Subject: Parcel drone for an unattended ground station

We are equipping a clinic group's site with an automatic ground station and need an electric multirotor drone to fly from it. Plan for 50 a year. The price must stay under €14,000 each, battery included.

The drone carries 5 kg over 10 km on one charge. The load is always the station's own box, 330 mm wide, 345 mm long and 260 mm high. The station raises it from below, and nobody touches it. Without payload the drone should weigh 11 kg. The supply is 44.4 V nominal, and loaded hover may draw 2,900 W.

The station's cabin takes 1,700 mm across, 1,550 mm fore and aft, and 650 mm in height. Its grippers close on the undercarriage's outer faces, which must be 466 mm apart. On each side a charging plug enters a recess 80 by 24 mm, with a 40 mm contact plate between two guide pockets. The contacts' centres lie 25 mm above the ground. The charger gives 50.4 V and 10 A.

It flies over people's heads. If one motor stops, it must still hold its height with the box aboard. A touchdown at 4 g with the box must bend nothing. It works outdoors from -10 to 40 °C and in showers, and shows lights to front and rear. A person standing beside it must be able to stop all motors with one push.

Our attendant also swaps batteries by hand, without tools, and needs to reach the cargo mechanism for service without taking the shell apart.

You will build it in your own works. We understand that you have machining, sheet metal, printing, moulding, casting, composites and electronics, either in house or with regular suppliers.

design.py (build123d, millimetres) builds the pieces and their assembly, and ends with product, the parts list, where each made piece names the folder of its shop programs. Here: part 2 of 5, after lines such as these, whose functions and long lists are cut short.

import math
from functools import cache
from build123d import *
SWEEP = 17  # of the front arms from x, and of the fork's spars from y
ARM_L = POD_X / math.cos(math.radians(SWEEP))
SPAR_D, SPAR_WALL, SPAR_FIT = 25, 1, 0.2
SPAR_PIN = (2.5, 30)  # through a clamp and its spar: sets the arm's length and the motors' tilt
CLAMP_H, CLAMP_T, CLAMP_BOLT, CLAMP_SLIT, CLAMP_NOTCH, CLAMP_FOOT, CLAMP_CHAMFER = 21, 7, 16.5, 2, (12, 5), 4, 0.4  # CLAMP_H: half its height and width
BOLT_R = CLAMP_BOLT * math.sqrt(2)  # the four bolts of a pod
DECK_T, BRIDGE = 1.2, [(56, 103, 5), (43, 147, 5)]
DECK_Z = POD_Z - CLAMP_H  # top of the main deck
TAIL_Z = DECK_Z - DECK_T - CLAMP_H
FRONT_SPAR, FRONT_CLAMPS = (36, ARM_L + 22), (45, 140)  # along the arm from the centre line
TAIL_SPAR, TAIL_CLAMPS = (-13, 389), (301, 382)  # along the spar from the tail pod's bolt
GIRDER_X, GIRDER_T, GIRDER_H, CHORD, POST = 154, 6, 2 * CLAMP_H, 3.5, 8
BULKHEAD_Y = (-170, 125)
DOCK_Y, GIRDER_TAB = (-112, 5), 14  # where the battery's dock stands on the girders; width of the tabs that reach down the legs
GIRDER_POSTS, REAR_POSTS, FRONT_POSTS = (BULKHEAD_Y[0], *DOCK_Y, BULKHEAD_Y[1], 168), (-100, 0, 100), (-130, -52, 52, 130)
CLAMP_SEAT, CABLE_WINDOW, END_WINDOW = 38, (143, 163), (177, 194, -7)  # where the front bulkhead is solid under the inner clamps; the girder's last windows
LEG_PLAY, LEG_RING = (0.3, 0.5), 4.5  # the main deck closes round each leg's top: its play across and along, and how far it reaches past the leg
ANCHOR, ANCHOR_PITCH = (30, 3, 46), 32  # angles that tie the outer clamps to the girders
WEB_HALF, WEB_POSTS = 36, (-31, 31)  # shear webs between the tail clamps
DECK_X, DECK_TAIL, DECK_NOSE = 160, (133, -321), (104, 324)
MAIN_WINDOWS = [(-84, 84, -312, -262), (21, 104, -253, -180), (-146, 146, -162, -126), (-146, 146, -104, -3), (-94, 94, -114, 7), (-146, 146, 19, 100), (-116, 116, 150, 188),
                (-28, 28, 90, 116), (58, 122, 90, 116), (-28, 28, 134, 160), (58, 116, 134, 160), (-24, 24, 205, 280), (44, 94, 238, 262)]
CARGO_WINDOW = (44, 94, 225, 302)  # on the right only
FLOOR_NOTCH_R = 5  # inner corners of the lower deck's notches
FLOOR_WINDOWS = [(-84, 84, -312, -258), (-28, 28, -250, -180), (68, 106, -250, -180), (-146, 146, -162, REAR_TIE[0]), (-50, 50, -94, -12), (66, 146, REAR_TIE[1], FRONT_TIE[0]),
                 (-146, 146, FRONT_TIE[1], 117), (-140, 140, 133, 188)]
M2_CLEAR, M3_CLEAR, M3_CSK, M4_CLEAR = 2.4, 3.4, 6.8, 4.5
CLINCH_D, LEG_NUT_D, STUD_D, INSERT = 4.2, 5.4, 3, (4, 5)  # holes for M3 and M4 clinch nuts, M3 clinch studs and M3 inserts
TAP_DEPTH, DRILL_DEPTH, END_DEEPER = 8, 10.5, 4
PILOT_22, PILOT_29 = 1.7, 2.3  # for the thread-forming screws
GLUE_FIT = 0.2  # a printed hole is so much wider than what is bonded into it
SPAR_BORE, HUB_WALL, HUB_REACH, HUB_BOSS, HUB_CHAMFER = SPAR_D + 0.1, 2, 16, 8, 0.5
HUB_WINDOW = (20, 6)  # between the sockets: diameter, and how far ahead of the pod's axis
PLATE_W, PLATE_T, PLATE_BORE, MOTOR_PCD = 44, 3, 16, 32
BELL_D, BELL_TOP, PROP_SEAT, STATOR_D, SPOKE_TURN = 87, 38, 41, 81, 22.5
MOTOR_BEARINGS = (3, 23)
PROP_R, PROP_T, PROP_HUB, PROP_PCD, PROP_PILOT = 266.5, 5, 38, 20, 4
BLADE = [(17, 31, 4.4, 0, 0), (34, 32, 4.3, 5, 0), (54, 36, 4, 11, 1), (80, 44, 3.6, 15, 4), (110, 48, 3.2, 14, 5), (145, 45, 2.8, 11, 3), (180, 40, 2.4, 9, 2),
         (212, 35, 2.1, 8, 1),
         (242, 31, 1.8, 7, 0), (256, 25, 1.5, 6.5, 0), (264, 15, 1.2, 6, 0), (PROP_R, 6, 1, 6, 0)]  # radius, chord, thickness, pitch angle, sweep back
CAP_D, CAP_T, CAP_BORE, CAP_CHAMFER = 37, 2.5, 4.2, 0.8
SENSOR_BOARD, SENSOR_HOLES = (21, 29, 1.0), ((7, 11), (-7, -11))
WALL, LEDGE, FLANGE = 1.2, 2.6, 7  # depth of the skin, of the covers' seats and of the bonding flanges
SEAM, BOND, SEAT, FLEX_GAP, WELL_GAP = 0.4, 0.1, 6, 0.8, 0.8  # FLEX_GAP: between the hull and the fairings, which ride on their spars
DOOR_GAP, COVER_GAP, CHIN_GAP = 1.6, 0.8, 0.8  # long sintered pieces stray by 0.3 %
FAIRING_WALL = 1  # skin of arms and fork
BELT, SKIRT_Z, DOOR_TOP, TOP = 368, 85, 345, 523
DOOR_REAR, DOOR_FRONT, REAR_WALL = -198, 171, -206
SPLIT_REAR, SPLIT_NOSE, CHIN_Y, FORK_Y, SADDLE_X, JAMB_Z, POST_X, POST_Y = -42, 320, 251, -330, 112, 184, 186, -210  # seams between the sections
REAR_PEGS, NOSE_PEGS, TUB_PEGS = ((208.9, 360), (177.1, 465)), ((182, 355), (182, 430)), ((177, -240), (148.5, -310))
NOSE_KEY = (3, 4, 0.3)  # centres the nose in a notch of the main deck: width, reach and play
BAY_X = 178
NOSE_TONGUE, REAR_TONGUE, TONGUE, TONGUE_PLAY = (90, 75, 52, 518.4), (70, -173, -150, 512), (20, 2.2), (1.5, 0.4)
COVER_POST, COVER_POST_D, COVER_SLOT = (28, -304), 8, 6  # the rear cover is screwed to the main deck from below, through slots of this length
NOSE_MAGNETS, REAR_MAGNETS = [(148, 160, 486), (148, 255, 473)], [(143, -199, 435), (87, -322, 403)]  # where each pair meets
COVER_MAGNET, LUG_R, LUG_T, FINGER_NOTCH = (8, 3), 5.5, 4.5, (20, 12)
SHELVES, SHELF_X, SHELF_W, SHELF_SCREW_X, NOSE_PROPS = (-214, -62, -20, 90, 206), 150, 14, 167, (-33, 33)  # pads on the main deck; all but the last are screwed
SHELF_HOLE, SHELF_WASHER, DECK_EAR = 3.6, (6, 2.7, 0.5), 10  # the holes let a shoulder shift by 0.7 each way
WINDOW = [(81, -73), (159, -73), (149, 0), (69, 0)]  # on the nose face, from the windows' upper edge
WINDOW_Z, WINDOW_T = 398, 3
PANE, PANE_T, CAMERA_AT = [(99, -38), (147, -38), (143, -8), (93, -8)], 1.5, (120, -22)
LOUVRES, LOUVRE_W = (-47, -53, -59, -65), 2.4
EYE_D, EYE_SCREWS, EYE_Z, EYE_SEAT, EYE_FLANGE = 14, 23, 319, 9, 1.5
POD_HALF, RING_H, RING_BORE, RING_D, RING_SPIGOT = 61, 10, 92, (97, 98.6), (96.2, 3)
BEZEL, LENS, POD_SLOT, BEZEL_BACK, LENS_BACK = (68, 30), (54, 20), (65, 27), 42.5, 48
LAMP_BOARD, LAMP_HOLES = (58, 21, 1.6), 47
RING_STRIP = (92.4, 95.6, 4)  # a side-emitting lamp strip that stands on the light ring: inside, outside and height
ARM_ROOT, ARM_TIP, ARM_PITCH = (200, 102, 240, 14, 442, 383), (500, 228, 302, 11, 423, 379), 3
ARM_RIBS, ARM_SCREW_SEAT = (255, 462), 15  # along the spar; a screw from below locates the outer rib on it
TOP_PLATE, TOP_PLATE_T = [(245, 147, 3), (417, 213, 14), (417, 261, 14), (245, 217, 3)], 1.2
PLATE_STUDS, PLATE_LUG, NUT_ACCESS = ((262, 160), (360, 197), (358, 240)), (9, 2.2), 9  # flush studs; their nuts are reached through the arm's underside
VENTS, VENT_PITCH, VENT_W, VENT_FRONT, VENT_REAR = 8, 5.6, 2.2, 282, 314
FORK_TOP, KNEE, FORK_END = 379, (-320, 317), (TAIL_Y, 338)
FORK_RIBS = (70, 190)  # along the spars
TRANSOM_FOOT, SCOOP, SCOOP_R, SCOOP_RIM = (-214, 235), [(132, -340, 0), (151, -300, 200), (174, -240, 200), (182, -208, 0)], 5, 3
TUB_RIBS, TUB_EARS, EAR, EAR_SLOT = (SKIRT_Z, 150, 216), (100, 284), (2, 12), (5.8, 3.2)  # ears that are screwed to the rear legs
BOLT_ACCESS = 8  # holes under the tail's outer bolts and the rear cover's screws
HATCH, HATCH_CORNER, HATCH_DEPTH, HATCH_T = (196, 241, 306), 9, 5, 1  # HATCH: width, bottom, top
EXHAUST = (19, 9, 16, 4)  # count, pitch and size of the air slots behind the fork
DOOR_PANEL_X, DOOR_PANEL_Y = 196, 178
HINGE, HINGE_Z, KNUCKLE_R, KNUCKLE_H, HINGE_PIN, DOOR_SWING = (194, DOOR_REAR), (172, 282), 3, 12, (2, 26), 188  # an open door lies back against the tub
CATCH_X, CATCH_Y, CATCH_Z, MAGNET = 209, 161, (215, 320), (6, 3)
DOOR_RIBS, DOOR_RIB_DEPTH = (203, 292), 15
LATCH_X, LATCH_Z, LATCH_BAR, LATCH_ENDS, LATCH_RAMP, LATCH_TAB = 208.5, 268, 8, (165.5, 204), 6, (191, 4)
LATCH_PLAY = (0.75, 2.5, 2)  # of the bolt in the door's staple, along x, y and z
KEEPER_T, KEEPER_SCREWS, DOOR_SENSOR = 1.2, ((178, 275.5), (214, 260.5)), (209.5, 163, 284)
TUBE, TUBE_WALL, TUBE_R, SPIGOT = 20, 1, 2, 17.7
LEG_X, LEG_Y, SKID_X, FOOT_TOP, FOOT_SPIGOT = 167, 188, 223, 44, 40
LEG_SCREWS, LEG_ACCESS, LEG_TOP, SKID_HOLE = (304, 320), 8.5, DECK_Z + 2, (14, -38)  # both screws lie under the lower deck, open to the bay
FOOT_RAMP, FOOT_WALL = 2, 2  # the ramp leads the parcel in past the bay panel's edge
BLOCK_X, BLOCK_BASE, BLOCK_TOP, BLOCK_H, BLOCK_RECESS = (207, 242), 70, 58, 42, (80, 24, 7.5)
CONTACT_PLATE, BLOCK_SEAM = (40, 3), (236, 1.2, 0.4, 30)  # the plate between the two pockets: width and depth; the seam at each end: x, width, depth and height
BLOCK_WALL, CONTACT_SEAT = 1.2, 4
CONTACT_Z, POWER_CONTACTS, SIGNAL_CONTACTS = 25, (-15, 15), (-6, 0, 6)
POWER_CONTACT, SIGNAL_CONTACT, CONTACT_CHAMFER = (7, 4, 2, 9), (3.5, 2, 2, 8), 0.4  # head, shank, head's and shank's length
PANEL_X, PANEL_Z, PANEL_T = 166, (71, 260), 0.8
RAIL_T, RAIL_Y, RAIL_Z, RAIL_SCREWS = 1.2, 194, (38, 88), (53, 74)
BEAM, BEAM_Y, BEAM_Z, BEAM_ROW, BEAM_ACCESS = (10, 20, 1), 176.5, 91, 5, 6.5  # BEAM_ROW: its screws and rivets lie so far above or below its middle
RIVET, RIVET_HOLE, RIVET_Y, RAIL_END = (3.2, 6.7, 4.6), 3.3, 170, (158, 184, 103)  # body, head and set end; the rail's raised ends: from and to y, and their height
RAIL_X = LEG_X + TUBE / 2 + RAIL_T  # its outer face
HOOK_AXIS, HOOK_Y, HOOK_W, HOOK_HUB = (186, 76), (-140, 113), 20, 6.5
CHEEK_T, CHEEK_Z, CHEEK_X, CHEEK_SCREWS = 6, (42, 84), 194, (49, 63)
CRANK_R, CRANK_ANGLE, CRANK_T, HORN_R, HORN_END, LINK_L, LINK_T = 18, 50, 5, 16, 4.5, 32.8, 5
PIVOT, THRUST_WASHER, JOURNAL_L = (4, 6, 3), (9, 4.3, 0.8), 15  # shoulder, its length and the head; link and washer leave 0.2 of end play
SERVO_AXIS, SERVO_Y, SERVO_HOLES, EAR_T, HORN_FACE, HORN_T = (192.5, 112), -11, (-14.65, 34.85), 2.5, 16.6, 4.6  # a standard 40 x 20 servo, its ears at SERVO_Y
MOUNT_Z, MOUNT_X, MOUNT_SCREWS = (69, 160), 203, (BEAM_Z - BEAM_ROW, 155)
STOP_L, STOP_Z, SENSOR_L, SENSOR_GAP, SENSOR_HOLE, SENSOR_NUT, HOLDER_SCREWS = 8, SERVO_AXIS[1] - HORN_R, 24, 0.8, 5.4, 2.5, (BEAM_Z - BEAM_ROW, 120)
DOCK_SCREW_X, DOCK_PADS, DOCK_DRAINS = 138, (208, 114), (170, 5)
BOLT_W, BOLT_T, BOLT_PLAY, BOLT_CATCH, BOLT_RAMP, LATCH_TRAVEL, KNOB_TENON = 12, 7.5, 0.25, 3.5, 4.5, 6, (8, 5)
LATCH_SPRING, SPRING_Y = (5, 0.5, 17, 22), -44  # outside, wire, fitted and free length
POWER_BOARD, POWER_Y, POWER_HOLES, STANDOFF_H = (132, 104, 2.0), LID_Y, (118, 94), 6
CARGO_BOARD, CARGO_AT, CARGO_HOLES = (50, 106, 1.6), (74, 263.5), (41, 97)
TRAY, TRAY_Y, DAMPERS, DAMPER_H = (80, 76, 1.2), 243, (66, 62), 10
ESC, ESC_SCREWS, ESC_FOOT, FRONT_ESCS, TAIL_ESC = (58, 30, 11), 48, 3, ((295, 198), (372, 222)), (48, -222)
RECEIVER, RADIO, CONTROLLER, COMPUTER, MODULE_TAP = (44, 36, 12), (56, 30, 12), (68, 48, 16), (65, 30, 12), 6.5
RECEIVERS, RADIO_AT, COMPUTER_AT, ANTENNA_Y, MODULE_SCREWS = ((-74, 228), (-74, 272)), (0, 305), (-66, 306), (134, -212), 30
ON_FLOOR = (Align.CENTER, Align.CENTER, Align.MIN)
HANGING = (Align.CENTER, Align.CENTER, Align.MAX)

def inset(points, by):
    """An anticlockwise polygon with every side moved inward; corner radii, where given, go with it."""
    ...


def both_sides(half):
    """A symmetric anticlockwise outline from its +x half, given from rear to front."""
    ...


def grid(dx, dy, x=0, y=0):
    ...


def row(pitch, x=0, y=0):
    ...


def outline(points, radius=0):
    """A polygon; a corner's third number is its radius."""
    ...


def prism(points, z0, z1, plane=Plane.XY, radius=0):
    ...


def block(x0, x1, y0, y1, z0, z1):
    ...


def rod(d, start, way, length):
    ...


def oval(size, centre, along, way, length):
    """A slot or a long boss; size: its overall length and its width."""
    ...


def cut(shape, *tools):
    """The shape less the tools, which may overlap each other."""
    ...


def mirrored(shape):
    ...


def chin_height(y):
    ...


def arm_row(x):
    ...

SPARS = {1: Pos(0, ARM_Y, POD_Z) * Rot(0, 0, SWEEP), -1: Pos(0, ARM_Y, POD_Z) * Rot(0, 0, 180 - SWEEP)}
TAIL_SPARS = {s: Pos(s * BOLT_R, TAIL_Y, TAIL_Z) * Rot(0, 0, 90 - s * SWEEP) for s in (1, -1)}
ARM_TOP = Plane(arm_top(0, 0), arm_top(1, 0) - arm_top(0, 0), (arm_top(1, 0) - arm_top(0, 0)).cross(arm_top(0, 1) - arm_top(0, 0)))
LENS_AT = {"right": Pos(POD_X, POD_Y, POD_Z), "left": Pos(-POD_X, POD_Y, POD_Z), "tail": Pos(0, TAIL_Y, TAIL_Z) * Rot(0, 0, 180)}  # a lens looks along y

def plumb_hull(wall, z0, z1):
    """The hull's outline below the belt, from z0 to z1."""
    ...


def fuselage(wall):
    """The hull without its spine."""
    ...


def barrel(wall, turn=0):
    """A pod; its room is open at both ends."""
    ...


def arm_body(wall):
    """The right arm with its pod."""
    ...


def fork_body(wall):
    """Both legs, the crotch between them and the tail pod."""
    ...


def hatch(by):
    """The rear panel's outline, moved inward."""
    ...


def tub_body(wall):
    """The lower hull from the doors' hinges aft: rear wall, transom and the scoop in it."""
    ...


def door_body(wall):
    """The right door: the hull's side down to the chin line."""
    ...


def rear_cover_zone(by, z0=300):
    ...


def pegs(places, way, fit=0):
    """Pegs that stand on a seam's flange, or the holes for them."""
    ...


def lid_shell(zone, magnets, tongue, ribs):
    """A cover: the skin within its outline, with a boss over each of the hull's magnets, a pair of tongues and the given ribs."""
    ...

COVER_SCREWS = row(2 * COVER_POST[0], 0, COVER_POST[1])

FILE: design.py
def make_rear_cover():
    (wide, high), r, foot = FINGER_NOTCH, COVER_POST_D / 2, DECK_Z + 9
    webs = [web for x, y in COVER_SCREWS for web in (block(x - r + 1, x + r - 1, y - WALL / 2, y + WALL / 2, foot - 1, 600),
                                                     prism([(y - 3, foot - 1), (y + 3, foot - 1), (y + 24, 470), (y - 12, 470)], x - WALL / 2, x + WALL / 2, Plane.YZ))]
    with BuildPart() as cover:  # over the rear antenna and the tail's speed controllers
        add(lid_shell(rear_cover_zone(0, BELT), REAR_MAGNETS, REAR_TONGUE, webs))
        add(block(-wide / 2, wide / 2, -420, FORK_Y, BELT - 1, BELT + high), mode=Mode.SUBTRACT)
        for x, y in COVER_SCREWS:
            add(rod(COVER_POST_D, (x, y, DECK_Z), (0, 0, 1), foot - DECK_Z))
            add([rod(d, (x, y, DECK_Z), (0, 0, 1), deep) for d, deep in (INSERT, (M3_CLEAR, 7))], mode=Mode.SUBTRACT)
    return cover.part


def knuckle(x, z, height, r=KNUCKLE_R):
    return rod(2 * r, (x, HINGE[1], z - height / 2), (0, 0, 1), height)


def post_zone(s, by):
    return block(*sorted((s * (POST_X + by), s * 300)), POST_Y + by, DOOR_REAR - SEAM / 2 - 2 * by, 0, BELT - BOND - by)


def make_tub():
    front = DOOR_REAR - SEAM / 2
    with BuildPart() as tub:
        add(tub_body(0) & block(-300, 300, FORK_Y, front, 0, BELT - BOND))
        add(cut(tub_body(WALL) & block(-300, 300, FORK_Y + WALL, front + 1, 0, BELT - BOND - WALL), *[post_zone(s, -WALL - BOND) for s in (1, -1)]), mode=Mode.SUBTRACT)
        add(plumb_hull(FLANGE, KNEE[1] + 8, 400) & block(2 - POST_X, POST_X - 2, -400, 0, 0, TOP), mode=Mode.SUBTRACT)  # leaves the shoulders' bonding flange, and a rim that faces the fork
        add(prism(hatch(6), 0, -REAR_WALL, Plane.XZ), mode=Mode.SUBTRACT)
        add([rod(BOLT_ACCESS, (x, y, KNEE[1] - 4), (0, 0, 1), 6) for x, y in TAIL_OUTER + COVER_SCREWS], mode=Mode.SUBTRACT)
        for z in TUB_RIBS:
            add(block(-POST_X, POST_X, REAR_WALL + 0.5, front - 0.5, z, z + 1.6))
        for s in (1, -1):
            add(pegs([(s * x, y, BELT - BOND) for x, y in TUB_PEGS], (0, 0, 1)))
            for z in TUB_EARS:  # each ear lies against a rear leg's inner face, with a web behind the leg
                leg, root = LEG_X - TUBE / 2, (REAR_WALL if z < TRANSOM_FOOT[1] else SCOOP[-1][1]) + 0.5
                add(block(*sorted((s * (leg - EAR[0]), s * leg)), root, EAR[1] / 2 - LEG_Y, z - EAR[1] / 2, z + EAR[1] / 2))
                add(block(*sorted((s * leg, s * (leg + TUBE))), root, front, z - 0.8, z + 0.8))
                add(oval(EAR_SLOT, (s * leg, -LEG_Y, z), (0, 0, 1), (-s, 0, 0), EAR[0]), mode=Mode.SUBTRACT)
            add(post_zone(s, -BOND), mode=Mode.SUBTRACT)
    return tub.part


@cache
def make_right_hinge_post():
    with BuildPart() as post:  # the tub's corner
        add(tub_body(0) & post_zone(1, 0))
        for z in HINGE_Z:
            add(knuckle(HINGE[0], z, HINGE_PIN[1]))
            add(knuckle(HINGE[0], z, KNUCKLE_H + 0.6, KNUCKLE_R + 0.4), mode=Mode.SUBTRACT)
            add(knuckle(HINGE[0], z, 60, (HINGE_PIN[0] + GLUE_FIT) / 2), mode=Mode.SUBTRACT)
    return post.part


def make_left_hinge_post():
    return mirrored(make_right_hinge_post())


TARGET_X = DOOR_SENSOR[0] + SENSOR_GAP + 1.8  # a screw's head stands on it


@cache
def make_right_door():
    rear, front, top, under = DOOR_REAR + SEAM / 2, DOOR_FRONT - DOOR_GAP, DOOR_TOP - DOOR_GAP, DOOR_GAP + 0.5
    rim = [(rear, SKIRT_Z), (DOOR_PANEL_Y, SKIRT_Z), (DOOR_PANEL_Y, chin_height(DOOR_PANEL_Y) - under), (front, chin_height(front) - under), (front, top), (rear, top)]
    with BuildPart() as door:
        add(door_body(0) & prism(rim, BAY_X, 300, Plane.YZ))
        add(door_body(WALL) & prism(inset(rim, WALL), 100, 300, Plane.YZ), mode=Mode.SUBTRACT)
        add(door_body(FLANGE), mode=Mode.SUBTRACT)  # leaves a stiffening rim
        add(block(RAIL_X, HOOK_AXIS[0] + CRANK_R + HORN_END + 3, CRANK_Y - CRANK_T, LINK_Y + LINK_T + PIVOT[2], 0, SKIRT_Z + 5), mode=Mode.SUBTRACT)  # the link passes here
        add(block(RAIL_X + 0.5, DOOR_PANEL_X - 1, DOOR_PANEL_Y - WALL, DOOR_PANEL_Y, SKIRT_Z, chin_height(DOOR_PANEL_Y) - under - 1))  # closes the gap to the leg
        for z in DOOR_RIBS:
            add(cut(plumb_hull(WALL / 2, z, z + WALL), plumb_hull(DOOR_RIB_DEPTH, z - 1, z + 3)) & block(RAIL_X + 2, 300, rear + WALL / 2, front - WALL / 2, 0, TOP))
        for z in CATCH_Z:  # bosses with the magnets
            add(block(CATCH_X, CATCH_X + 14, CATCH_Y - 5, CATCH_Y + 5, z - 5, z + 5) & plumb_hull(WALL / 2, 100, 400))
            add(rod(MAGNET[0] + GLUE_FIT, (CATCH_X, CATCH_Y, z), (1, 0, 0), MAGNET[1]), mode=Mode.SUBTRACT)
        half, (_, y, z) = LATCH_BAR / 2 + LATCH_PLAY[2], DOOR_SENSOR
        catch, end = LATCH_X - LATCH_BAR / 2 - LATCH_PLAY[0], LATCH_ENDS[0] - LATCH_PLAY[1]
        for boss in (block(catch - 3, 230, end - 2, front, LATCH_Z - half - 1.6, LATCH_Z + half + 1.6), rod(6, (TARGET_X, y, z), (1, 0, 0), 15)):
            add(boss & plumb_hull(WALL / 2, 100, 400))  # the bolt's staple, and the seat of the screw that the sensor sees
        add(block(catch, 217, end, DOOR_FRONT, LATCH_Z - half, LATCH_Z + half), mode=Mode.SUBTRACT)
        add(rod(PILOT_22, (TARGET_X, y, z), (1, 0, 0), 5.2), mode=Mode.SUBTRACT)
        for z in HINGE_Z:
            add(knuckle(HINGE[0], z, HINGE_PIN[1] + 0.6, KNUCKLE_R + 0.4), mode=Mode.SUBTRACT)
            add(block(RAIL_X, HINGE[0], rear - 1, HINGE[1] + KNUCKLE_R + 0.4, z - HINGE_PIN[1] / 2 - 0.3, z + HINGE_PIN[1] / 2 + 0.3), mode=Mode.SUBTRACT)
            add(knuckle(HINGE[0], z, KNUCKLE_H))
            add(block(HINGE[0] - 4, HINGE[0] - 0.5, rear + 1, rear + 6, z - KNUCKLE_H / 2, z + KNUCKLE_H / 2))
            add(knuckle(HINGE[0], z, 60, HINGE_PIN[0] / 2 + 0.15), mode=Mode.SUBTRACT)
    return door.part


def make_left_door():
    return mirrored(make_right_door())


@cache
def make_door_bolt():
    (nose, tail), (reach, thick), near, far = LATCH_ENDS, LATCH_TAB, LATCH_X - LATCH_BAR / 2, LATCH_X + LATCH_BAR / 2
    with BuildPart() as bolt:  # the closing door cams it back by its ramp
        add(prism([(near, nose, 0), (near + 1, nose, 0), (far, nose + LATCH_RAMP, 0), (far, tail, 0), (reach, tail, 1), (reach, tail - thick, 1), (near, tail - thick, 0)],
                  -LATCH_BAR / 2, LATCH_BAR / 2))
    return bolt.part


@cache
def make_bolt_keeper():
    (_, y, z), tail, front = DOOR_SENSOR, LATCH_ENDS[1], LATCH_ENDS[1] + LATCH_SPRING[2] + 2
    edge = [(DOOR_FRONT, LATCH_Z - 5.5), (tail - 6, LATCH_Z - 10.5), (front, LATCH_Z - 10.5), (front, LATCH_Z + 7), (KEEPER_SCREWS[0][0] + 4, LATCH_Z + 11), (y + 6, z + 6),
            (y - 6, z + 6), (y - 6, z - 6), (DOOR_FRONT, z - 6)]
    with BuildPart() as keeper:  # covers the door bolt's channel, ends its travel and holds the door sensor; its x is the drone's y
        with BuildSketch():
            add(outline(edge, 1))
            with Locations((tail + (LATCH_TRAVEL - LATCH_TAB[1]) / 2, LATCH_Z)):
                Rectangle(LATCH_TAB[1] + LATCH_TRAVEL, LATCH_BAR + 2 * BOLT_PLAY, mode=Mode.SUBTRACT)
            with Locations(*KEEPER_SCREWS):
                Circle(M2_CLEAR / 2, mode=Mode.SUBTRACT)
            with Locations((y, z)):
                Circle(SENSOR_HOLE / 2, mode=Mode.SUBTRACT)
        extrude(amount=KEEPER_T / 2, both=True)
    return keeper.part


def slot(size, y0, y1):
    """An upright oval along y."""
    return oval(size, (0, y0, 0), (0, 0, 1), (0, 1, 0), y1 - y0)


def top_plate_zone(by, z0, z1):
    return prism(inset(TOP_PLATE, by), z0, z1, ARM_TOP)


def arm_vents():
    """Four rows of slanted slots, a chevron on each flank."""
    slots = []
    for first, flank in ((VENT_FRONT, 1), (VENT_REAR, -1)):
        for k in range(VENTS):
            x = first + k * VENT_PITCH
            rear, front, _, top, low = arm_row(x)
            y = front if flank > 0 else rear
            crease = (top + low) / 2 - 1 - flank * (front - rear) / 2 * math.tan(math.radians(ARM_PITCH))
            for a, b in ((7, 19), (-8, -17)):
                corners = [(x, crease + a), (x + VENT_W, crease + a), (x + VENT_W + 4, crease + b), (x + 4, crease + b)]
                slots.append(prism(corners[::1 if a > 0 else -1], -y + flank * 5 - 11, -y + flank * 5 + 11, Plane.XZ))
    return slots


@cache
def make_right_arm():
    ribs = [SPARS[1] * block(u - 1, u + 1, -90, 90, -60, 60) for u in ARM_RIBS]
    ways = [SPARS[1] * block(u - 2, u + 2, *sorted((s * 15, s * reach)), -14, 14) for u, reach in zip(ARM_RIBS, (46, 33)) for s in (1, -1)]
    down, studs = -ARM_TOP.z_dir, [ARM_TOP.from_local_coords((x, y, -TOP_PLATE_T)) for x, y in PLATE_STUDS]
    with BuildPart() as arm:
        add(arm_body(0))
        add(cut(arm_body(FAIRING_WALL), top_plate_zone(-2, -TOP_PLATE_T - 1.4, 5), *ribs, SPARS[1] * rod(8.4, (ARM_RIBS[1], 0, 0), (0, 0, -1), 40)), mode=Mode.SUBTRACT)
        add(Pos(FLEX_GAP, 0, 0) * fuselage(0), mode=Mode.SUBTRACT)
        add(top_plate_zone(-0.2, -TOP_PLATE_T, 5), mode=Mode.SUBTRACT)
        add(top_plate_zone(3.5, -6, 5), mode=Mode.SUBTRACT)
        for stud in studs:
            add(rod(PLATE_LUG[0], stud, down, PLATE_LUG[1]))
            add([rod(M3_CLEAR, stud, down, PLATE_LUG[1]), rod(NUT_ACCESS, stud + down * 30, down, 50)], mode=Mode.SUBTRACT)
        add(SPARS[1] * rod(SPAR_D + SPAR_FIT, (ARM_RIBS[0] - 3, 0, 0), (1, 0, 0), ARM_RIBS[1] - ARM_RIBS[0] + 9), mode=Mode.SUBTRACT)
        for d, z in ((3.2, 0), (6, -ARM_SCREW_SEAT)):
            add(SPARS[1] * rod(d, (ARM_RIBS[1], 0, z), (0, 0, -1), 40), mode=Mode.SUBTRACT)
        add(ways + arm_vents(), mode=Mode.SUBTRACT)
        add(LENS_AT["right"] * slot(POD_SLOT, 40, 60), mode=Mode.SUBTRACT)
        add(LENS_AT["right"] * block(-60, 60, -60, 60, -POD_HALF - 1, RING_H - POD_HALF), mode=Mode.SUBTRACT)  # the light ring ends the pod
    return arm.part


def make_left_arm():
    return mirrored(make_right_arm())


ESC_STUDS = [tuple((Pos(x, y) * Rot(0, 0, SWEEP) * Pos(*hole)).position)[:2] for x, y in FRONT_ESCS for hole in row(ESC_SCREWS)]


@cache
def make_top_plate():
    with BuildPart() as plate:  # the heat sink of two speed controllers; turned over for the left arm
        add(prism(TOP_PLATE, 0, TOP_PLATE_T))
        with Locations(*ESC_STUDS, *PLATE_STUDS):
            Cylinder(STUD_D / 2, TOP_PLATE_T, align=ON_FLOOR, mode=Mode.SUBTRACT)
    return plate.part


def make_fork():
    ribs = [TAIL_SPARS[s] * block(u - 1, u + 1, -34 * (1 + (s > 0) * 0.3), 34 * (1 + (s < 0) * 0.3), -50, 50) for s in (1, -1) for u in FORK_RIBS]
    with BuildPart() as fork:
        add(fork_body(0))
        add(cut(fork_body(FAIRING_WALL), *ribs), mode=Mode.SUBTRACT)
        add(plumb_hull(-1.3, BELT - FLEX_GAP, 400), mode=Mode.SUBTRACT)  # the shoulders stand here
        for s in (1, -1):
            add(TAIL_SPARS[s] * rod(SPAR_D + SPAR_FIT, (FORK_RIBS[0] - 3, 0, 0), (1, 0, 0), 250), mode=Mode.SUBTRACT)
            for u, reach in zip(FORK_RIBS, (24, 29.5)):
                add(TAIL_SPARS[s] * block(u - 2, u + 2, *sorted((-s * 14.5, -s * reach)), -17, 11), mode=Mode.SUBTRACT)
        add(LENS_AT["tail"] * slot(POD_SLOT, 40, 60), mode=Mode.SUBTRACT)
    return fork.part


@cache
def make_light_ring():
    with BuildPart() as ring:
        Cone(RING_D[0] / 2, RING_D[1] / 2, RING_H - BOND, align=ON_FLOOR)
        Cylinder(RING_SPIGOT[0] / 2, RING_H + RING_SPIGOT[1], align=ON_FLOOR)
        Cylinder(RING_BORE / 2, RING_H + RING_SPIGOT[1], align=ON_FLOOR, mode=Mode.SUBTRACT)
    return ring.part


@cache
def make_ring_strip():
    inner, outer, high = RING_STRIP
    with BuildPart() as strip:  # shines down into the ring's edge
        with BuildSketch(Plane.XZ), Locations(((inner + outer) / 4, high / 2)):
            Rectangle((outer - inner) / 2, high)
        revolve(axis=Axis.Z, revolution_arc=350)
    return strip.part


@cache
def make_bezel():
    with BuildPart() as bezel:
        add(cut(barrel(-1.2) & slot(BEZEL, 40, 60), barrel(-BOND)))
        add(barrel(-0.6) & slot((POD_SLOT[0] - 0.3, POD_SLOT[1] - 0.3), BEZEL_BACK, 60))
        add(slot(LENS, LENS_BACK, 60), mode=Mode.SUBTRACT)
        add(slot((LAMP_HOLES - 7, LENS[1] - 3), 40, 60), mode=Mode.SUBTRACT)
        for s in (1, -1):
            add(rod(PILOT_22, (0, BEZEL_BACK, s * LAMP_HOLES / 2), (0, 1, 0), 10), mode=Mode.SUBTRACT)
    return bezel.part


@cache
def make_lens():
    with BuildPart() as lens:
        add(barrel(-1.4) & slot((LENS[0] - 0.2, LENS[1] - 0.2), LENS_BACK + BOND, 60))
    return lens.part


@cache
def make_right_window():
    x, y = CAMERA_AT
    with BuildPart() as window:  # z runs into the hull
        add(prism(WINDOW, 0, WINDOW_T - BOND, radius=1))
        add(block(x - 15, x + 15, y - 10, y + 10, 1, EYE_SEAT))  # the camera's seat
        add(prism(inset(PANE, -0.15), 0, PANE_T + BOND, radius=1), mode=Mode.SUBTRACT)
        add(rod(EYE_D + 0.6, (x, y, 0), (0, 0, 1), EYE_SEAT), mode=Mode.SUBTRACT)
        for s in (1, -1):
            add(rod(PILOT_22, (x + s * EYE_SCREWS / 2, y, EYE_SEAT), (0, 0, -1), 6), mode=Mode.SUBTRACT)
        for h in LOUVRES:
            add(prism(inset(WINDOW, 4), -1, 5) & block(0, 200, h - LOUVRE_W / 2, h + LOUVRE_W / 2, -1, 5), mode=Mode.SUBTRACT)
    return window.part


def make_left_window():
    return mirrored(make_right_window())


@cache
def make_pane():
    with BuildPart() as pane:  # turned over for the left window
        add(prism(PANE, 0, PANE_T, radius=1))
    return pane.part


def make_rear_panel():
    with BuildPart() as panel:
        with BuildSketch():
            add(outline(hatch(0.5), 2))
            with Locations((0, HATCH[2] - EXHAUST[2])), GridLocations(EXHAUST[1], 0, EXHAUST[0], 1):
                SlotOverall(*EXHAUST[2:], rotation=90, mode=Mode.SUBTRACT)
        extrude(amount=HATCH_T)
    return panel.part


# ================================================================ Frame
def spot(place, *point):
    return (place * Pos(*point)).position


FRONT_CLAMP_AT = [SPARS[s] * Pos(u, 0, 0) for s in (1, -1) for u in FRONT_CLAMPS]
TAIL_CLAMP_AT = [TAIL_SPARS[s] * Pos(u, 0, 0) for s in (1, -1) for u in TAIL_CLAMPS]

POD_CLAMP_AT = [SPARS[s] * Pos(ARM_L + u, 0, 0) for s in (1, -1) for u in (-CLAMP_BOLT, CLAMP_BOLT)]
INNER_BOLTS, OUTER_BOLTS = ([tuple(spot(c, 0, v, 0))[:2] for c in FRONT_CLAMP_AT[k::2] for v in (-CLAMP_BOLT, CLAMP_BOLT)] for k in (0, 1))
# The tail clamps' inner bolts are reached under the rear cover; the outer ones, which draw the slits shut, from below
TAIL_INNER, TAIL_OUTER = ([tuple(spot(TAIL_SPARS[s], u, k * s * CLAMP_BOLT, 0))[:2] for s in (1, -1) for u in TAIL_CLAMPS] for k in (1, -1))
PINNED = (FRONT_CLAMPS[0], ARM_L - CLAMP_BOLT)  # the inner clamp at the root and in the pod
WEB_AT = [TAIL_SPARS[s] * Pos(sum(TAIL_CLAMPS) / 2, s * CLAMP_BOLT, 0) for s in (1, -1)]
DECK_SCREWS = ([(s * GIRDER_X, y) for s in (1, -1) for y in GIRDER_POSTS] + [(x, y) for y, posts in zip(BULKHEAD_Y, (REAR_POSTS, FRONT_POSTS)) for x in posts]
               + [tuple(spot(web, u, 0, 0))[:2] for web in WEB_AT for u in WEB_POSTS])
TAIL_ESC_SCREWS = [(s * TAIL_ESC[0], TAIL_ESC[1] + k * ESC_SCREWS / 2) for s in (1, -1) for k in (1, -1)]
DOCK_SCREWS, SHELF_SCREWS = ([(s * x, y) for s in (1, -1) for y in levels] for x, levels in ((DOCK_SCREW_X, DOCK_Y), (SHELF_SCREW_X, SHELVES[:-1])))
MAIN_NUTS, FLOOR_NUTS = INNER_BOLTS + DOCK_SCREWS, TAIL_INNER + TAIL_ESC_SCREWS
MAIN_CLINCHES, FLOOR_CLINCHES = MAIN_NUTS + TAIL_OUTER + grid(*CARGO_HOLES, *CARGO_AT), FLOOR_NUTS + grid(*POWER_HOLES, 0, POWER_Y)
BULKHEAD_HALF, ANCHOR_Y = GIRDER_X - GIRDER_T / 2, FRONT_CLAMP_AT[1].position.Y
ANCHOR_SCREWS = [ANCHOR_Y + s * ANCHOR_PITCH / 2 for s in (-1, 1)]
MODULES = [*RECEIVERS, RADIO_AT, COMPUTER_AT, (0, ANTENNA_Y[1])]


def module_screws(*places):
    return [screw for x, y in places for screw in row(MODULE_SCREWS, x, y)]


def deck(side, windows, holes, ears=(), slots=()):
    """A flat deck. side: its right edge ahead of the tail; holes: {diameter: places}; an ear: its place and the way to its root; a slot: its place, width, length and corner radius."""
    with BuildPart() as plate:
        with BuildSketch():
            add(outline(both_sides([(*DECK_TAIL, 5), (DECK_X, -236, 10), *side])))
            for x0, x1, y0, y1 in windows:
                with Locations(((x0 + x1) / 2, (y0 + y1) / 2)):
                    RectangleRounded(x1 - x0, y1 - y0, 8, mode=Mode.SUBTRACT)
            for (x, y), (u, v) in ears:
                with Locations((x + u * DECK_EAR / 2, y + v * DECK_EAR / 2)):
                    SlotCenterToCenter(DECK_EAR, DECK_EAR, rotation=90 * v)
            for place, *size in slots:
                with Locations(place):
                    RectangleRounded(*size, mode=Mode.SUBTRACT)
            for d, places in holes.items():
                with Locations(*places):
                    Circle(d / 2, mode=Mode.SUBTRACT)
        extrude(amount=DECK_T)
    return plate.part


def either_side(windows):
    return windows + [(-x1, -x0, y0, y1) for x0, x1, y0, y1 in windows if x0 > 0]


def make_main_deck():
    holes = {M3_CLEAR: DECK_SCREWS + OUTER_BOLTS + TAIL_INNER + module_screws(*MODULES) + grid(*DAMPERS, 0, TRAY_Y), CLINCH_D: MAIN_CLINCHES, SHELF_HOLE: SHELF_SCREWS}
    reach, (wide, deep, play) = TUBE / 2 + LEG_RING, NOSE_KEY
    ring, near, far = LEG_X + reach, LEG_Y - reach, LEG_Y + reach
    side = [(DECK_X, -far, 1), (ring, -far, 5), (ring, -near, 5), (DECK_X, -near, 2), (DECK_X, near, 2), (ring, near, 5), (ring, far, 5), (DECK_X, 208, 10), (DECK_NOSE[0], 208, 10), (*DECK_NOSE, 6)]
    ears = [((x, y), (-math.copysign(1, x), 0)) for x, y in SHELF_SCREWS] + [((x, y + 1), (0, -1)) for x, y in COVER_SCREWS]
    slots = [*[(leg, TUBE + 2 * LEG_PLAY[0], TUBE + 2 * LEG_PLAY[1], TUBE_R) for leg in grid(2 * LEG_X, 2 * LEG_Y)], *[(screw, M3_CLEAR, COVER_SLOT, 1.6) for screw in COVER_SCREWS],
             ((NOSE_PROPS[1], DECK_NOSE[1]), wide + 2 * play, 2 * deep + 4, 1)]
    return deck(side, either_side(MAIN_WINDOWS) + [CARGO_WINDOW], holes, ears, slots)


def make_lower_deck():
    tab, near, far = BULKHEAD_HALF - 0.3, LEG_Y - TUBE / 2 - 1.5, LEG_Y + TUBE / 2 + 1.5  # it is notched for the legs and the girders' tabs
    side = [(DECK_X, -far, 1), (tab, -far, FLOOR_NOTCH_R), (tab, -near, FLOOR_NOTCH_R), (DECK_X, -near, 1), (DECK_X, near, 1), (tab, near, FLOOR_NOTCH_R),
            (tab, LEG_Y + TUBE / 2, 3)]
    return deck(side, either_side(FLOOR_WINDOWS), {M3_CLEAR: DECK_SCREWS + TAIL_OUTER, CLINCH_D: FLOOR_CLINCHES})


def make_bridge():
    with BuildPart() as bridge:  # ties the front spars' inner clamps, and carries the front antenna
        with BuildSketch():
            add(outline(both_sides(BRIDGE)))
            with Locations(*INNER_BOLTS, *module_screws((0, ANTENNA_Y[0])), *[tuple(spot(spar, PINNED[0], 0, 0))[:2] for spar in SPARS.values()]):
                Circle(M3_CLEAR / 2, mode=Mode.SUBTRACT)
        extrude(amount=DECK_T)
    return bridge.part


def angle(size, flange_holes, web_holes=()):
    """Angle bar along z, with its heel on the axis and its flange along x. A hole: diameter, distance from the heel, z."""
    leg, wall, length = size
    with BuildPart() as bar:
        add(prism([(0, 0), (leg, 0), (leg, wall), (wall, wall), (wall, leg), (0, leg)], -length / 2, length / 2))
        add([rod(d, (u, 0, z), (0, 1, 0), wall) for d, u, z in flange_holes] + [rod(d, (0, u, z), (1, 0, 0), wall) for d, u, z in web_holes], mode=Mode.SUBTRACT)
    return bar.part


ANCHOR_HOLES = [(CLINCH_D, BULKHEAD_HALF - x, s * (y - ANCHOR_Y)) for x, y in OUTER_BOLTS[:2] for s in (1, -1)], [(M3_CLEAR, CLAMP_H, y - ANCHOR_Y) for y in ANCHOR_SCREWS]


@cache
def make_root_anchor():
    return angle(ANCHOR, *ANCHOR_HOLES)


def truss(half, bays, posts, tapped_ends=()):
    """A lattice beam along x, cut from plate; its posts are tapped M3 from both edges."""
    h = GIRDER_H / 2 - CHORD
    with BuildPart() as beam:
        with BuildSketch(Plane.XY.offset(-GIRDER_T / 2)):
            RectangleRounded(2 * half, GIRDER_H, 1)
            for a, b in bays:
                m = (a + b) / 2
                cells = [[(a + 4.5, h), (m, 2.5 - h), (b - 4.5, h)], [(a, h - 1), (a, -h), (m - 2, -h)], [(m + 2, -h), (b, -h), (b, h - 1)]]
                for cell in cells if b - a > GIRDER_H else [[(a, -h), (b, -h), (b, h), (a, h)]]:
                    add(outline(cell, 3.5), mode=Mode.SUBTRACT)
        extrude(amount=GIRDER_T)
        for s in (1, -1):
            add([rod(3, (x, s * GIRDER_H / 2, 0), (0, -s, 0), DRILL_DEPTH) for x in posts], mode=Mode.SUBTRACT)
            for y in tapped_ends:
                add(rod(3, (s * half, y, 0), (-s, 0, 0), DRILL_DEPTH + END_DEEPER), mode=Mode.SUBTRACT)
    return beam.part


def bays_between(*posts):
    return [(a + POST / 2, b - POST / 2) for a, b in zip(posts, posts[1:])]


GIRDER_TAPS = [(y, 0) for y in ANCHOR_SCREWS]
LEG_HOLES = [(s * LEG_Y, z - TAIL_Z) for s in (1, -1) for z in LEG_SCREWS]


@cache
def make_girder():
    with BuildPart() as girder:
        add(truss(LEG_Y + TUBE / 2, [*bays_between(*GIRDER_POSTS[:-1]), CABLE_WINDOW], GIRDER_POSTS))
        with BuildSketch(Plane.XY.offset(-GIRDER_T / 2)):
            for y, z in LEG_HOLES[::2]:
                with Locations((y, z / 2)):
                    SlotCenterToCenter(-z, GIRDER_TAB, rotation=90)
        extrude(amount=GIRDER_T)
        near, far, low = END_WINDOW
        for a, b in ((near, far), (-far, -near)):
            add(prism([(a, low), (b, low), (b, GIRDER_H / 2 - CHORD), (a, GIRDER_H / 2 - CHORD)], -GIRDER_T, GIRDER_T, radius=3.5), mode=Mode.SUBTRACT)
        with Locations(*LEG_HOLES):
            Cylinder(M4_CLEAR / 2, GIRDER_T, mode=Mode.SUBTRACT)
        with Locations(*GIRDER_TAPS):
            Cylinder(1.5, GIRDER_T, mode=Mode.SUBTRACT)
        with Locations(*[(y, 0) for y in BULKHEAD_Y]):
            Cylinder(M3_CLEAR / 2, GIRDER_T, mode=Mode.SUBTRACT)
    return girder.part


def make_rear_bulkhead():
    return truss(BULKHEAD_HALF, bays_between(13 - BULKHEAD_HALF, *REAR_POSTS, BULKHEAD_HALF - 13), REAR_POSTS, (0,))


def make_front_bulkhead():
    return truss(BULKHEAD_HALF, [*bays_between(*FRONT_POSTS)[::2], (-CLAMP_SEAT, CLAMP_SEAT)], FRONT_POSTS, (0,))  # each inner clamp presses on it with 400 N


@cache
def make_tail_web():
    return truss(WEB_HALF, bays_between(*WEB_POSTS), WEB_POSTS)


def spar(ends, cross_holes):
    """cross_holes: diameter, place, and how far the hole goes up from the underside."""
    with BuildPart() as tube:
        with BuildSketch(Plane.YZ.offset(ends[0])):
            Circle(SPAR_D / 2)
            Circle(SPAR_D / 2 - SPAR_WALL, mode=Mode.SUBTRACT)
        extrude(amount=ends[1] - ends[0])
        add([rod(d, (u, 0, -SPAR_D / 2), (0, 0, 1), depth) for d, u, depth in cross_holes], mode=Mode.SUBTRACT)
    return tube.part


FRONT_SPAR_HOLES = [(SPAR_PIN[0], u, SPAR_D) for u in PINNED] + [(PILOT_29, ARM_RIBS[1], 3)]


@cache
def make_front_spar():
    return spar(FRONT_SPAR, FRONT_SPAR_HOLES)


@cache
def make_tail_spar():
    return spar(TAIL_SPAR, [(M3_CLEAR, 0, SPAR_D)])


def clamp_outline():
    h, (wide, deep) = CLAMP_H, CLAMP_NOTCH
    return outline(both_sides([(CLAMP_FOOT, -h, 1), (CLAMP_FOOT, deep - h, 3.2), (wide, deep - h, 3.2), (wide, -h, 1), (h, -h, 1), (h, h, 1), (wide, h, 1), (wide, h - deep, 3.2)]))


@cache
def make_spar_clamp():
    with BuildPart() as clamp:  # a slit collar on three feet; the bolt across the slit draws it shut
        extrude(clamp_outline(), CLAMP_T / 2, both=True)
        Cylinder(SPAR_BORE / 2, CLAMP_T, mode=Mode.SUBTRACT)
        chamfer(clamp.edges().filter_by(GeomType.CIRCLE).group_by(SortBy.RADIUS)[-1], CLAMP_CHAMFER)
        with Locations((CLAMP_H, 0)):
            Box(2 * CLAMP_H, CLAMP_SLIT, CLAMP_T, mode=Mode.SUBTRACT)
        add([rod(M3_CLEAR, (s * CLAMP_BOLT, -CLAMP_H, 0), (0, 1, 0), 2 * CLAMP_H) for s in (1, -1)], mode=Mode.SUBTRACT)
        add(rod(SPAR_PIN[0], (0, -CLAMP_H, 0), (0, 1, 0), 2 * CLAMP_H), mode=Mode.SUBTRACT)
    return clamp.part


HUB_HALF = SPAR_BORE / 2 + HUB_WALL
HUB_SOCKETS = [Pos(s * BOLT_R, 0, 0) * Rot(0, 0, 90 - s * SWEEP) for s in (1, -1)]
HUB_BOLTS = [(BOLT_R, 0), (0, BOLT_R), (-BOLT_R, 0), (0, -BOLT_R)]


def hub_outline():
    rear = TAIL_SPAR[0] - HUB_WALL
    corner = [tuple(spot(HUB_SOCKETS[0], u, v, 0))[:2] for u, v in ((rear, HUB_HALF - 3), (rear, -HUB_HALF), (HUB_REACH, -HUB_HALF), (HUB_REACH, HUB_HALF))]
    end = BOLT_R + HUB_BOSS / 2 + 0.5
    return outline(both_sides([(4.5, -end, 4), (4.5, corner[0][1], 3.2), (*corner[1], 1), (*corner[2], 1), (*corner[3], 0.5), (4.5, corner[3][1] - 1, 3.2), (4.5, end, 4)]))


def make_tail_hub():
    with BuildPart() as hub:  # joins the fork's spars, between the tail's two motor plates
        extrude(hub_outline(), HUB_HALF, both=True)
        with Locations(*HUB_BOLTS):
            Cylinder(HUB_BOSS / 2, 2 * CLAMP_H)
            Cylinder(M3_CLEAR / 2, 2 * CLAMP_H, mode=Mode.SUBTRACT)
        with Locations((0, HUB_WINDOW[1])):
            Cylinder(HUB_WINDOW[0] / 2, 2 * CLAMP_H, mode=Mode.SUBTRACT)
        for socket in HUB_SOCKETS:
            add(socket * rod(SPAR_BORE, (TAIL_SPAR[0], 0, 0), (1, 0, 0), 50), mode=Mode.SUBTRACT)
            add(socket * Solid.make_cone(SPAR_BORE / 2, SPAR_BORE / 2 + HUB_CHAMFER, HUB_CHAMFER, Plane((HUB_REACH - HUB_CHAMFER, 0, 0), z_dir=(1, 0, 0))), mode=Mode.SUBTRACT)
    return hub.part


# ================================================================ Rotor drives
POD_BOLTS = grid(2 * CLAMP_BOLT, 2 * CLAMP_BOLT)
MOTOR_SCREWS = [(MOTOR_PCD / 2, 0), (0, MOTOR_PCD / 2), (-MOTOR_PCD / 2, 0), (0, -MOTOR_PCD / 2)]
PROP_SCREWS = grid(PROP_PCD / math.sqrt(2), PROP_PCD / math.sqrt(2))


def motor_plate(bolt_hole):
    with BuildPart() as plate:  # the motor stands on z = 0
        with BuildSketch():
            RectangleRounded(PLATE_W, PLATE_W, 5)
            Circle(PLATE_BORE / 2, mode=Mode.SUBTRACT)
            with Locations(*POD_BOLTS):
                Circle(bolt_hole / 2, mode=Mode.SUBTRACT)
            with Locations(*SENSOR_HOLES):
                Circle(1, mode=Mode.SUBTRACT)
        extrude(amount=-PLATE_T)
        with Locations(*[Pos(x, y, -PLATE_T) * Rot(180, 0, 0) for x, y in MOTOR_SCREWS]):
            CounterSinkHole(M3_CLEAR / 2, M3_CSK / 2, counter_sink_angle=90)
    return plate.part


@cache
def make_motor_plate():
    return motor_plate(M3_CLEAR)  # the upper one, under the bolts' heads


@cache
def make_lower_motor_plate():
    return motor_plate(CLINCH_D)


@cache
def make_motor_base():
    with BuildPart() as base:
        with BuildSketch():
            for turn in (0, 90):
                SlotOverall(MOTOR_PCD + 9, 9, rotation=turn)
            with Locations((0, 29)):
                RectangleRounded(9, 18, 2)  # the phase leads leave here
        extrude(amount=6)
        Cylinder(11, 28, align=ON_FLOOR)
        Cylinder(8, 28, align=ON_FLOOR, mode=Mode.SUBTRACT)
        with Locations((0, 0, MOTOR_BEARINGS[0] + 5)):
            Cylinder(8, MOTOR_BEARINGS[1] - MOTOR_BEARINGS[0] - 5, align=ON_FLOOR)  # shoulder between the bearings
            Cylinder(6.5, 28, align=ON_FLOOR, mode=Mode.SUBTRACT)
        with Locations(*MOTOR_SCREWS):
            Cylinder(1.5, 6, align=ON_FLOOR, mode=Mode.SUBTRACT)
    return base.part


@cache
def make_motor_stator():
    with BuildPart() as stator:
        with BuildSketch(Plane.XY.offset(16)):
            Circle(31)
            Circle(29, mode=Mode.SUBTRACT)
            Circle(13)
            for turn in (0, 90):
                Rectangle(60, 3, rotation=turn)
            Circle(11, mode=Mode.SUBTRACT)
            with PolarLocations(35, 36):
                Rectangle(9.5, 2.4)
            with PolarLocations(STATOR_D / 2 - 0.6, 36):
                Rectangle(1, 5.4)
        extrude(amount=10)
    return stator.part


@cache
def make_motor_coils():
    with BuildPart() as coils:
        with Locations((0, 0, 21)):
            Cylinder(39, 15)
            Cylinder(31.2, 15, mode=Mode.SUBTRACT)
            with PolarLocations(35, 36):
                Box(10, 2.4, 10, mode=Mode.SUBTRACT)
            with PolarLocations(36.5, 36, 5):
                Box(8, 0.8, 15, mode=Mode.SUBTRACT)
    return coils.part


@cache
def make_motor_bearing():
    with BuildPart() as bearing:  # 688, shielded
        Cylinder(8, 5, align=ON_FLOOR)
        Cylinder(4.02, 5, align=ON_FLOOR, mode=Mode.SUBTRACT)
    return bearing.part


@cache
def make_motor_bell():
    r = BELL_D / 2
    with BuildPart() as bell:
        with BuildSketch(Plane.XZ):
            Polygon((0, 0.4), (3, 0.4), (3, 1.5), (5, 1.5), (5, 2.9), (4, 2.9), (4, 28.1), (5, 28.1), (5, 32), (15, 33), (15, BELL_TOP - 2.5), (r - 1.5, BELL_TOP - 2.5),
                    (r - 1.5, 11), (r, 11), (r, BELL_TOP - 1), (r - 1, BELL_TOP),
                    (15, BELL_TOP), (15, PROP_SEAT), (PROP_PILOT / 2, PROP_SEAT), (PROP_PILOT / 2, PROP_SEAT + 6), (PROP_PILOT / 2 - 0.5, PROP_SEAT + 6.5), (0, PROP_SEAT + 6.5),
                    align=None)  # the shaft ends in the park magnet
        revolve(axis=Axis.Z)
        with BuildSketch(Plane.XY.offset(BELL_TOP - 3)) as windows:
            Circle(37)
            Circle(17, mode=Mode.SUBTRACT)
            for turn in (0, 90):
                Rectangle(BELL_D, 4.5, rotation=SPOKE_TURN + turn, mode=Mode.SUBTRACT)
            fillet(windows.vertices(), 2)
        extrude(amount=4, mode=Mode.SUBTRACT)
        with Locations(*[(x, y, PROP_SEAT) for x, y in PROP_SCREWS]):
            Hole(1.5, 6.5)
    return bell.part


@cache
def make_motor_magnets():
    with BuildPart() as magnets:
        with Locations((0, 0, 21)):
            Cylinder(BELL_D / 2 - 1.5, 11)
            Cylinder(STATOR_D / 2 + 0.3, 11, mode=Mode.SUBTRACT)
            with PolarLocations(STATOR_D / 2, 42):
                Box(2.4, 1, 11, mode=Mode.SUBTRACT)
    return magnets.part


@cache
def make_lower_propeller():
    """Two twisted blades along x, for turning anticlockwise seen from above."""
    back, face = [(0.5, 0), (0.42, 0.36), (0.15, 0.58), (-0.2, 0.44), (-0.5, 0.1)], [(-0.5, -0.05), (-0.2, -0.26), (0.15, -0.42), (0.42, -0.3), (0.5, 0)]
    sections = []
    for r, chord, thick, pitch, sweep in BLADE:
        sides = [[Vector(0, c * chord, t * thick).rotate(Axis.X, pitch) + Vector(r, -sweep, PROP_T / 2) for c, t in side] for side in (back, face)]
        sections.append(Wire([Edge.make_spline(sides[0], parameters=[0, 0.6, 2, 3.5, 5]), Edge.make_line(sides[0][-1], sides[1][0]),
                              Edge.make_spline(sides[1], parameters=[0, 1.5, 3, 4.4, 5])]))
    with BuildPart() as prop:
        with BuildSketch():
            RectangleRounded(PROP_HUB, PROP_HUB - 3, 2)
            Circle(PROP_PILOT / 2 + 0.03, mode=Mode.SUBTRACT)
            with Locations(*PROP_SCREWS):
                Circle(1.6, mode=Mode.SUBTRACT)
        extrude(amount=PROP_T)
        with PolarLocations(0, 2):
            add(Solid.make_loft(sections[:-3]) + Solid.make_loft(sections[-4:], ruled=True))
    return prop.part


@cache
def make_upper_propeller():
    return mirrored(make_lower_propeller())


@cache
def make_propeller_cap():
    with BuildPart() as cap:
        Cylinder(CAP_D / 2, CAP_T, align=ON_FLOOR)
        chamfer(cap.edges().sort_by(Axis.Z)[-1], CAP_CHAMFER)
        Cylinder(CAP_BORE / 2, CAP_T, align=ON_FLOOR, mode=Mode.SUBTRACT)
        with Locations(*[(x, y, CAP_T) for x, y in PROP_SCREWS]):
            CounterSinkHole(M3_CLEAR / 2, M3_CSK / 2, counter_sink_angle=90)
    return cap.part


def module(size, pitch, d=3, depth=MODULE_TAP):
    """A bought box with two holes in its base."""
    with BuildPart() as box:
        with BuildSketch():
            RectangleRounded(*size[:2], 3)
        extrude(amount=size[2])
        chamfer(box.edges().group_by(Axis.Z)[-1], 1)
        with GridLocations(pitch, 0, 2, 1):
            Cylinder(d / 2, depth, align=ON_FLOOR, mode=Mode.SUBTRACT)
    return box.part


@cache
def make_speed_controller():
    with BuildPart() as case:
        add(module(ESC, ESC_SCREWS, M3_CLEAR, ESC[2]))
        with Locations((0, 0, ESC[2])), GridLocations(0, 4, 1, 6):
            Box(ESC_SCREWS - 12, 2, 4, mode=Mode.SUBTRACT)  # fins
        with Locations(*[(x, y, ESC_FOOT) for x, y in row(ESC_SCREWS)]):
            Cylinder(4.5, ESC[2], align=ON_FLOOR, mode=Mode.SUBTRACT)
    return case.part


def board(size, holes, d):
    with BuildPart() as pcb:
        with BuildSketch():
            RectangleRounded(*size[:2], 3)
            with Locations(*holes):
                Circle(d / 2, mode=Mode.SUBTRACT)
        extrude(amount=size[2])
    return pcb.part


@cache
def make_park_board():
    return board(SENSOR_BOARD, SENSOR_HOLES, 2.2)


@cache
def make_lamp_board():
    with BuildPart() as pcb:
        with BuildSketch():
            SlotOverall(*LAMP_BOARD[:2])
            with GridLocations(LAMP_HOLES, 0, 2, 1):
                Circle(M2_CLEAR / 2, mode=Mode.SUBTRACT)
        extrude(amount=LAMP_BOARD[2])
    return pcb.part


# ================================================================ Landing gear
def square_tube(plane, length):
    with BuildPart(mode=Mode.PRIVATE) as tube:
        with BuildSketch(plane):
            RectangleRounded(TUBE, TUBE, TUBE_R)
            RectangleRounded(TUBE - 2 * TUBE_WALL, TUBE - 2 * TUBE_WALL, TUBE_R - TUBE_WALL, mode=Mode.SUBTRACT)
        extrude(amount=length)
    return tube.part


# A leg's holes: diameter, height, and the face that they are in
LEG_DRILLINGS = ([(d, z, face) for z in LEG_SCREWS for d, face in ((LEG_NUT_D, (-1, 0, 0)), (LEG_ACCESS, (1, 0, 0)))] + [(M3_CLEAR, z, (1, 0, 0)) for z in RAIL_SCREWS]
                 + [(PILOT_29, z, (-1, 0, 0)) for z in TUB_EARS])


@cache
def make_leg():
    with BuildPart() as leg:  # +x is outboard; its nuts are pressed in from inside, through the holes opposite
        add(square_tube(Plane.XY.offset(FOOT_TOP), LEG_TOP - FOOT_TOP))
        add([rod(d, (0, 0, z), face, TUBE) for d, z, face in LEG_DRILLINGS], mode=Mode.SUBTRACT)
    return leg.part


SKID_L = 2 * LEG_Y - TUBE


@cache
def make_skid():
    with BuildPart() as skid:
        add(square_tube(Plane.XZ.offset(-SKID_L / 2), SKID_L))
        add(rod(SKID_HOLE[0], (0, SKID_HOLE[1], 0), (0, 0, 1), TUBE), mode=Mode.SUBTRACT)  # for the charging leads
    return skid.part


@cache
def make_right_foot():
    """The front right and rear left foot; its origin lies on the floor under the leg."""
    h, reach, s = TUBE / 2, SKID_X - LEG_X, SPIGOT / 2
    elbow = [(-h, 0, 14), (reach + h, 0, 0), (reach + h, TUBE, 0), (h, TUBE, 7), (h, FOOT_TOP, 0), (-h, FOOT_TOP, 0)]
    with BuildPart() as foot:
        add(prism(elbow, -h, h, Plane.XZ))
        fillet(foot.edges().filter_by(lambda e: e.center().Z < FOOT_TOP - 0.1 and abs(e.center().Y - h) < 0.1), 1.5)
        with BuildPart() as spigots:  # bonded into leg and skid
            add(prism([(-s, -s), (s, -s), (s, s), (-s, s)], FOOT_TOP, FOOT_TOP + FOOT_SPIGOT, radius=1.2))
            add(prism([(reach - s, h - s), (reach + s, h - s), (reach + s, h + s), (reach - s, h + s)], h, h + 22, Plane.XZ, 1.2))
            chamfer(spigots.edges().group_by(Axis.Z)[-1] + spigots.edges().group_by(Axis.Y)[0], 0.8)
        add(prism([(-h, TUBE + 4), (-h, FOOT_TOP), (-h - FOOT_RAMP, FOOT_TOP), (-h - FOOT_RAMP, FOOT_TOP - 8)], -6, -2, Plane.YZ))
        way = [(-6.5, 3.5, 10), (reach + 6.5, 3.5, 0), (reach + 6.5, TUBE - 3.5, 0), (2.5, TUBE - 3.5, 12), (2.5, 100, 0), (-6.5, 100, 0)]
        add(prism(way, -6.5, 6.5, Plane.XZ), mode=Mode.SUBTRACT)  # the charging leads' way
        add(block(h + 4, reach - h - 2, FOOT_WALL - h, h - FOOT_WALL, FOOT_WALL, TUBE - FOOT_WALL), mode=Mode.SUBTRACT)
        add(block(reach - 6.5, reach + 6.5, -40, 0, 3.5, TUBE - 3.5), mode=Mode.SUBTRACT)
        add([rod(PILOT_29, (0, 0, z), (1, 0, 0), h) for z in RAIL_SCREWS], mode=Mode.SUBTRACT)
    return foot.part


@cache
def make_left_foot():
    return mirrored(make_right_foot())


@cache
def make_charging_block():
    (x0, x1), (wide, high, deep), low, w = (x - SKID_X for x in BLOCK_X), BLOCK_RECESS, 9, BLOCK_WALL
    face, h, half, plate = x1 - CONTACT_PLATE[1], TUBE / 2 + BOND, wide / 2, CONTACT_PLATE[0] / 2
    side = [(-BLOCK_BASE, 0.5, 0), (BLOCK_BASE, 0.5, 0), (BLOCK_TOP, BLOCK_H, 7), (-BLOCK_TOP, BLOCK_H, 7)]
    with BuildPart() as housing:  # straddles the skid
        add(prism(side, x0, x1, Plane.YZ))
        fillet(housing.edges().filter_by(lambda e: e.center().Z > 1 and abs(abs(e.center().X - (x0 + x1) / 2) - (x1 - x0) / 2) < 0.01), 1.5)
        room = prism([(y, z - 2 * (z < 2), r) for y, z, r in inset(side, w)], x0 + w, x1 - w, Plane.YZ)
        walls = [block(h, x1, -half - w, half + w, low - w, low + high + w), block(face - CONTACT_SEAT, x1, -plate, plate, low, low + high),
                 *[block(-30, 30, y - w / 2, y + w / 2, -5, TUBE + 2) for y in (-BLOCK_TOP + 2, BLOCK_TOP - 2)], block(h, h + w, -BLOCK_TOP + 2, BLOCK_TOP - 2, -5, low)]
        add(cut(room, *walls), mode=Mode.SUBTRACT)
        add(block(-h, h, -90, 90, 0, TUBE + BOND), mode=Mode.SUBTRACT)
        add(block(h - 1, face - CONTACT_SEAT, -plate + w, plate - w, low + w, low + high), mode=Mode.SUBTRACT)  # behind the contacts
        add(block(face, x1, -half, half, low, low + high), mode=Mode.SUBTRACT)
        for a, b in ((plate, half), (-half, -plate)):  # the guide prongs of the station's plug enter these pockets
            add(block(x1 - deep, x1, a, b, low, low + high), mode=Mode.SUBTRACT)
        at, gap, sunk_by, top = BLOCK_SEAM
        add(cut(block(at - SKID_X, at - SKID_X + gap, -90, 90, 0, top), prism([(y, z - 2 * (z < 2), r) for y, z, r in inset(side, sunk_by)], x0, x1, Plane.YZ)), mode=Mode.SUBTRACT)
        for places, size in ((POWER_CONTACTS, POWER_CONTACT), (SIGNAL_CONTACTS, SIGNAL_CONTACT)):
            add([rod(size[1] + GLUE_FIT, (0, y, CONTACT_Z), (1, 0, 0), 20) for y in places], mode=Mode.SUBTRACT)
    return housing.part


def contact(head, shank, high, length):
    with BuildPart() as pin:
        Cylinder(head / 2, high, align=ON_FLOOR)
        Cylinder(shank / 2, length, align=HANGING)
        chamfer([pin.edges().sort_by(Axis.Z)[k] for k in (0, -1)], CONTACT_CHAMFER)
    return pin.part


@cache
def make_power_contact():
    return contact(*POWER_CONTACT)


@cache
def make_signal_contact():
    return contact(*SIGNAL_CONTACT)


def make_bay_panel():
    with BuildPart() as panel:
        with BuildSketch():
            RectangleRounded(2 * PANEL_X, PANEL_Z[1] - PANEL_Z[0], 2)
        extrude(amount=PANEL_T)
    return panel.part


# ================================================================ Cargo hooks
CHEEK_Y = [y + s * (HOOK_W / 2 + 1.1 + CHEEK_T / 2) for y, s in zip(HOOK_Y, (-1, 1))]
SHAFT_ENDS = [y + s * CHEEK_T / 2 for y, s in zip(CHEEK_Y, (-1, 1))]
HORN_Y = SERVO_Y + HORN_FACE
MOUNT_Y, CRANK_Y, LINK_Y = SERVO_Y - CHEEK_T / 2, HORN_Y - CRANK_T / 2, HORN_Y + THRUST_WASHER[2] + LINK_T / 2
STOP_Y, SENSOR_X, SENSOR_Y = HORN_Y - 3.2, RAIL_X + STOP_L + HORN_END, HORN_Y + PIVOT[1] + PIVOT[2] + SENSOR_GAP  # the sensor faces the shut horn's screw
HOLDER_Y = SENSOR_Y + SENSOR_NUT + CHEEK_T / 2
CRANK_PIN = (HOOK_AXIS[0] + CRANK_R * math.cos(math.radians(CRANK_ANGLE)), HOOK_AXIS[1] + CRANK_R * math.sin(math.radians(CRANK_ANGLE)))
SPAN = math.dist(CRANK_PIN, SERVO_AXIS)
# The servo horn's angle from straight down, outboard: open, and shut against its stop, past dead centre
HORN_OPEN = math.degrees(math.atan2(CRANK_PIN[0] - SERVO_AXIS[0], SERVO_AXIS[1] - CRANK_PIN[1]) + math.acos((SPAN ** 2 + HORN_R ** 2 - LINK_L ** 2) / (2 * SPAN * HORN_R)))
HORN_SHUT = math.degrees(math.asin((SENSOR_X - SERVO_AXIS[0]) / HORN_R))
HORN_PIN = (SERVO_AXIS[0] + HORN_R * math.sin(math.radians(HORN_OPEN)), SERVO_AXIS[1] - HORN_R * math.cos(math.radians(HORN_OPEN)))
LINK_ANGLE = math.degrees(math.atan2(HORN_PIN[1] - CRANK_PIN[1], HORN_PIN[0] - CRANK_PIN[0]))
RAIL_HOLES = [(y, z) for y in CHEEK_Y for z in CHEEK_SCREWS] + [(MOUNT_Y, z) for z in MOUNT_SCREWS] + [(HOLDER_Y, z) for z in HOLDER_SCREWS]
BEAM_SCREWS = [(MOUNT_Y, MOUNT_SCREWS[0]), (HOLDER_Y, HOLDER_SCREWS[0]), (STOP_Y, STOP_Z)]  # their heads lie inside the tube
RIVETS, BEAM_X = grid(2 * RIVET_Y, 2 * BEAM_ROW, 0, BEAM_Z), RAIL_X - RAIL_T - BEAM[0] / 2
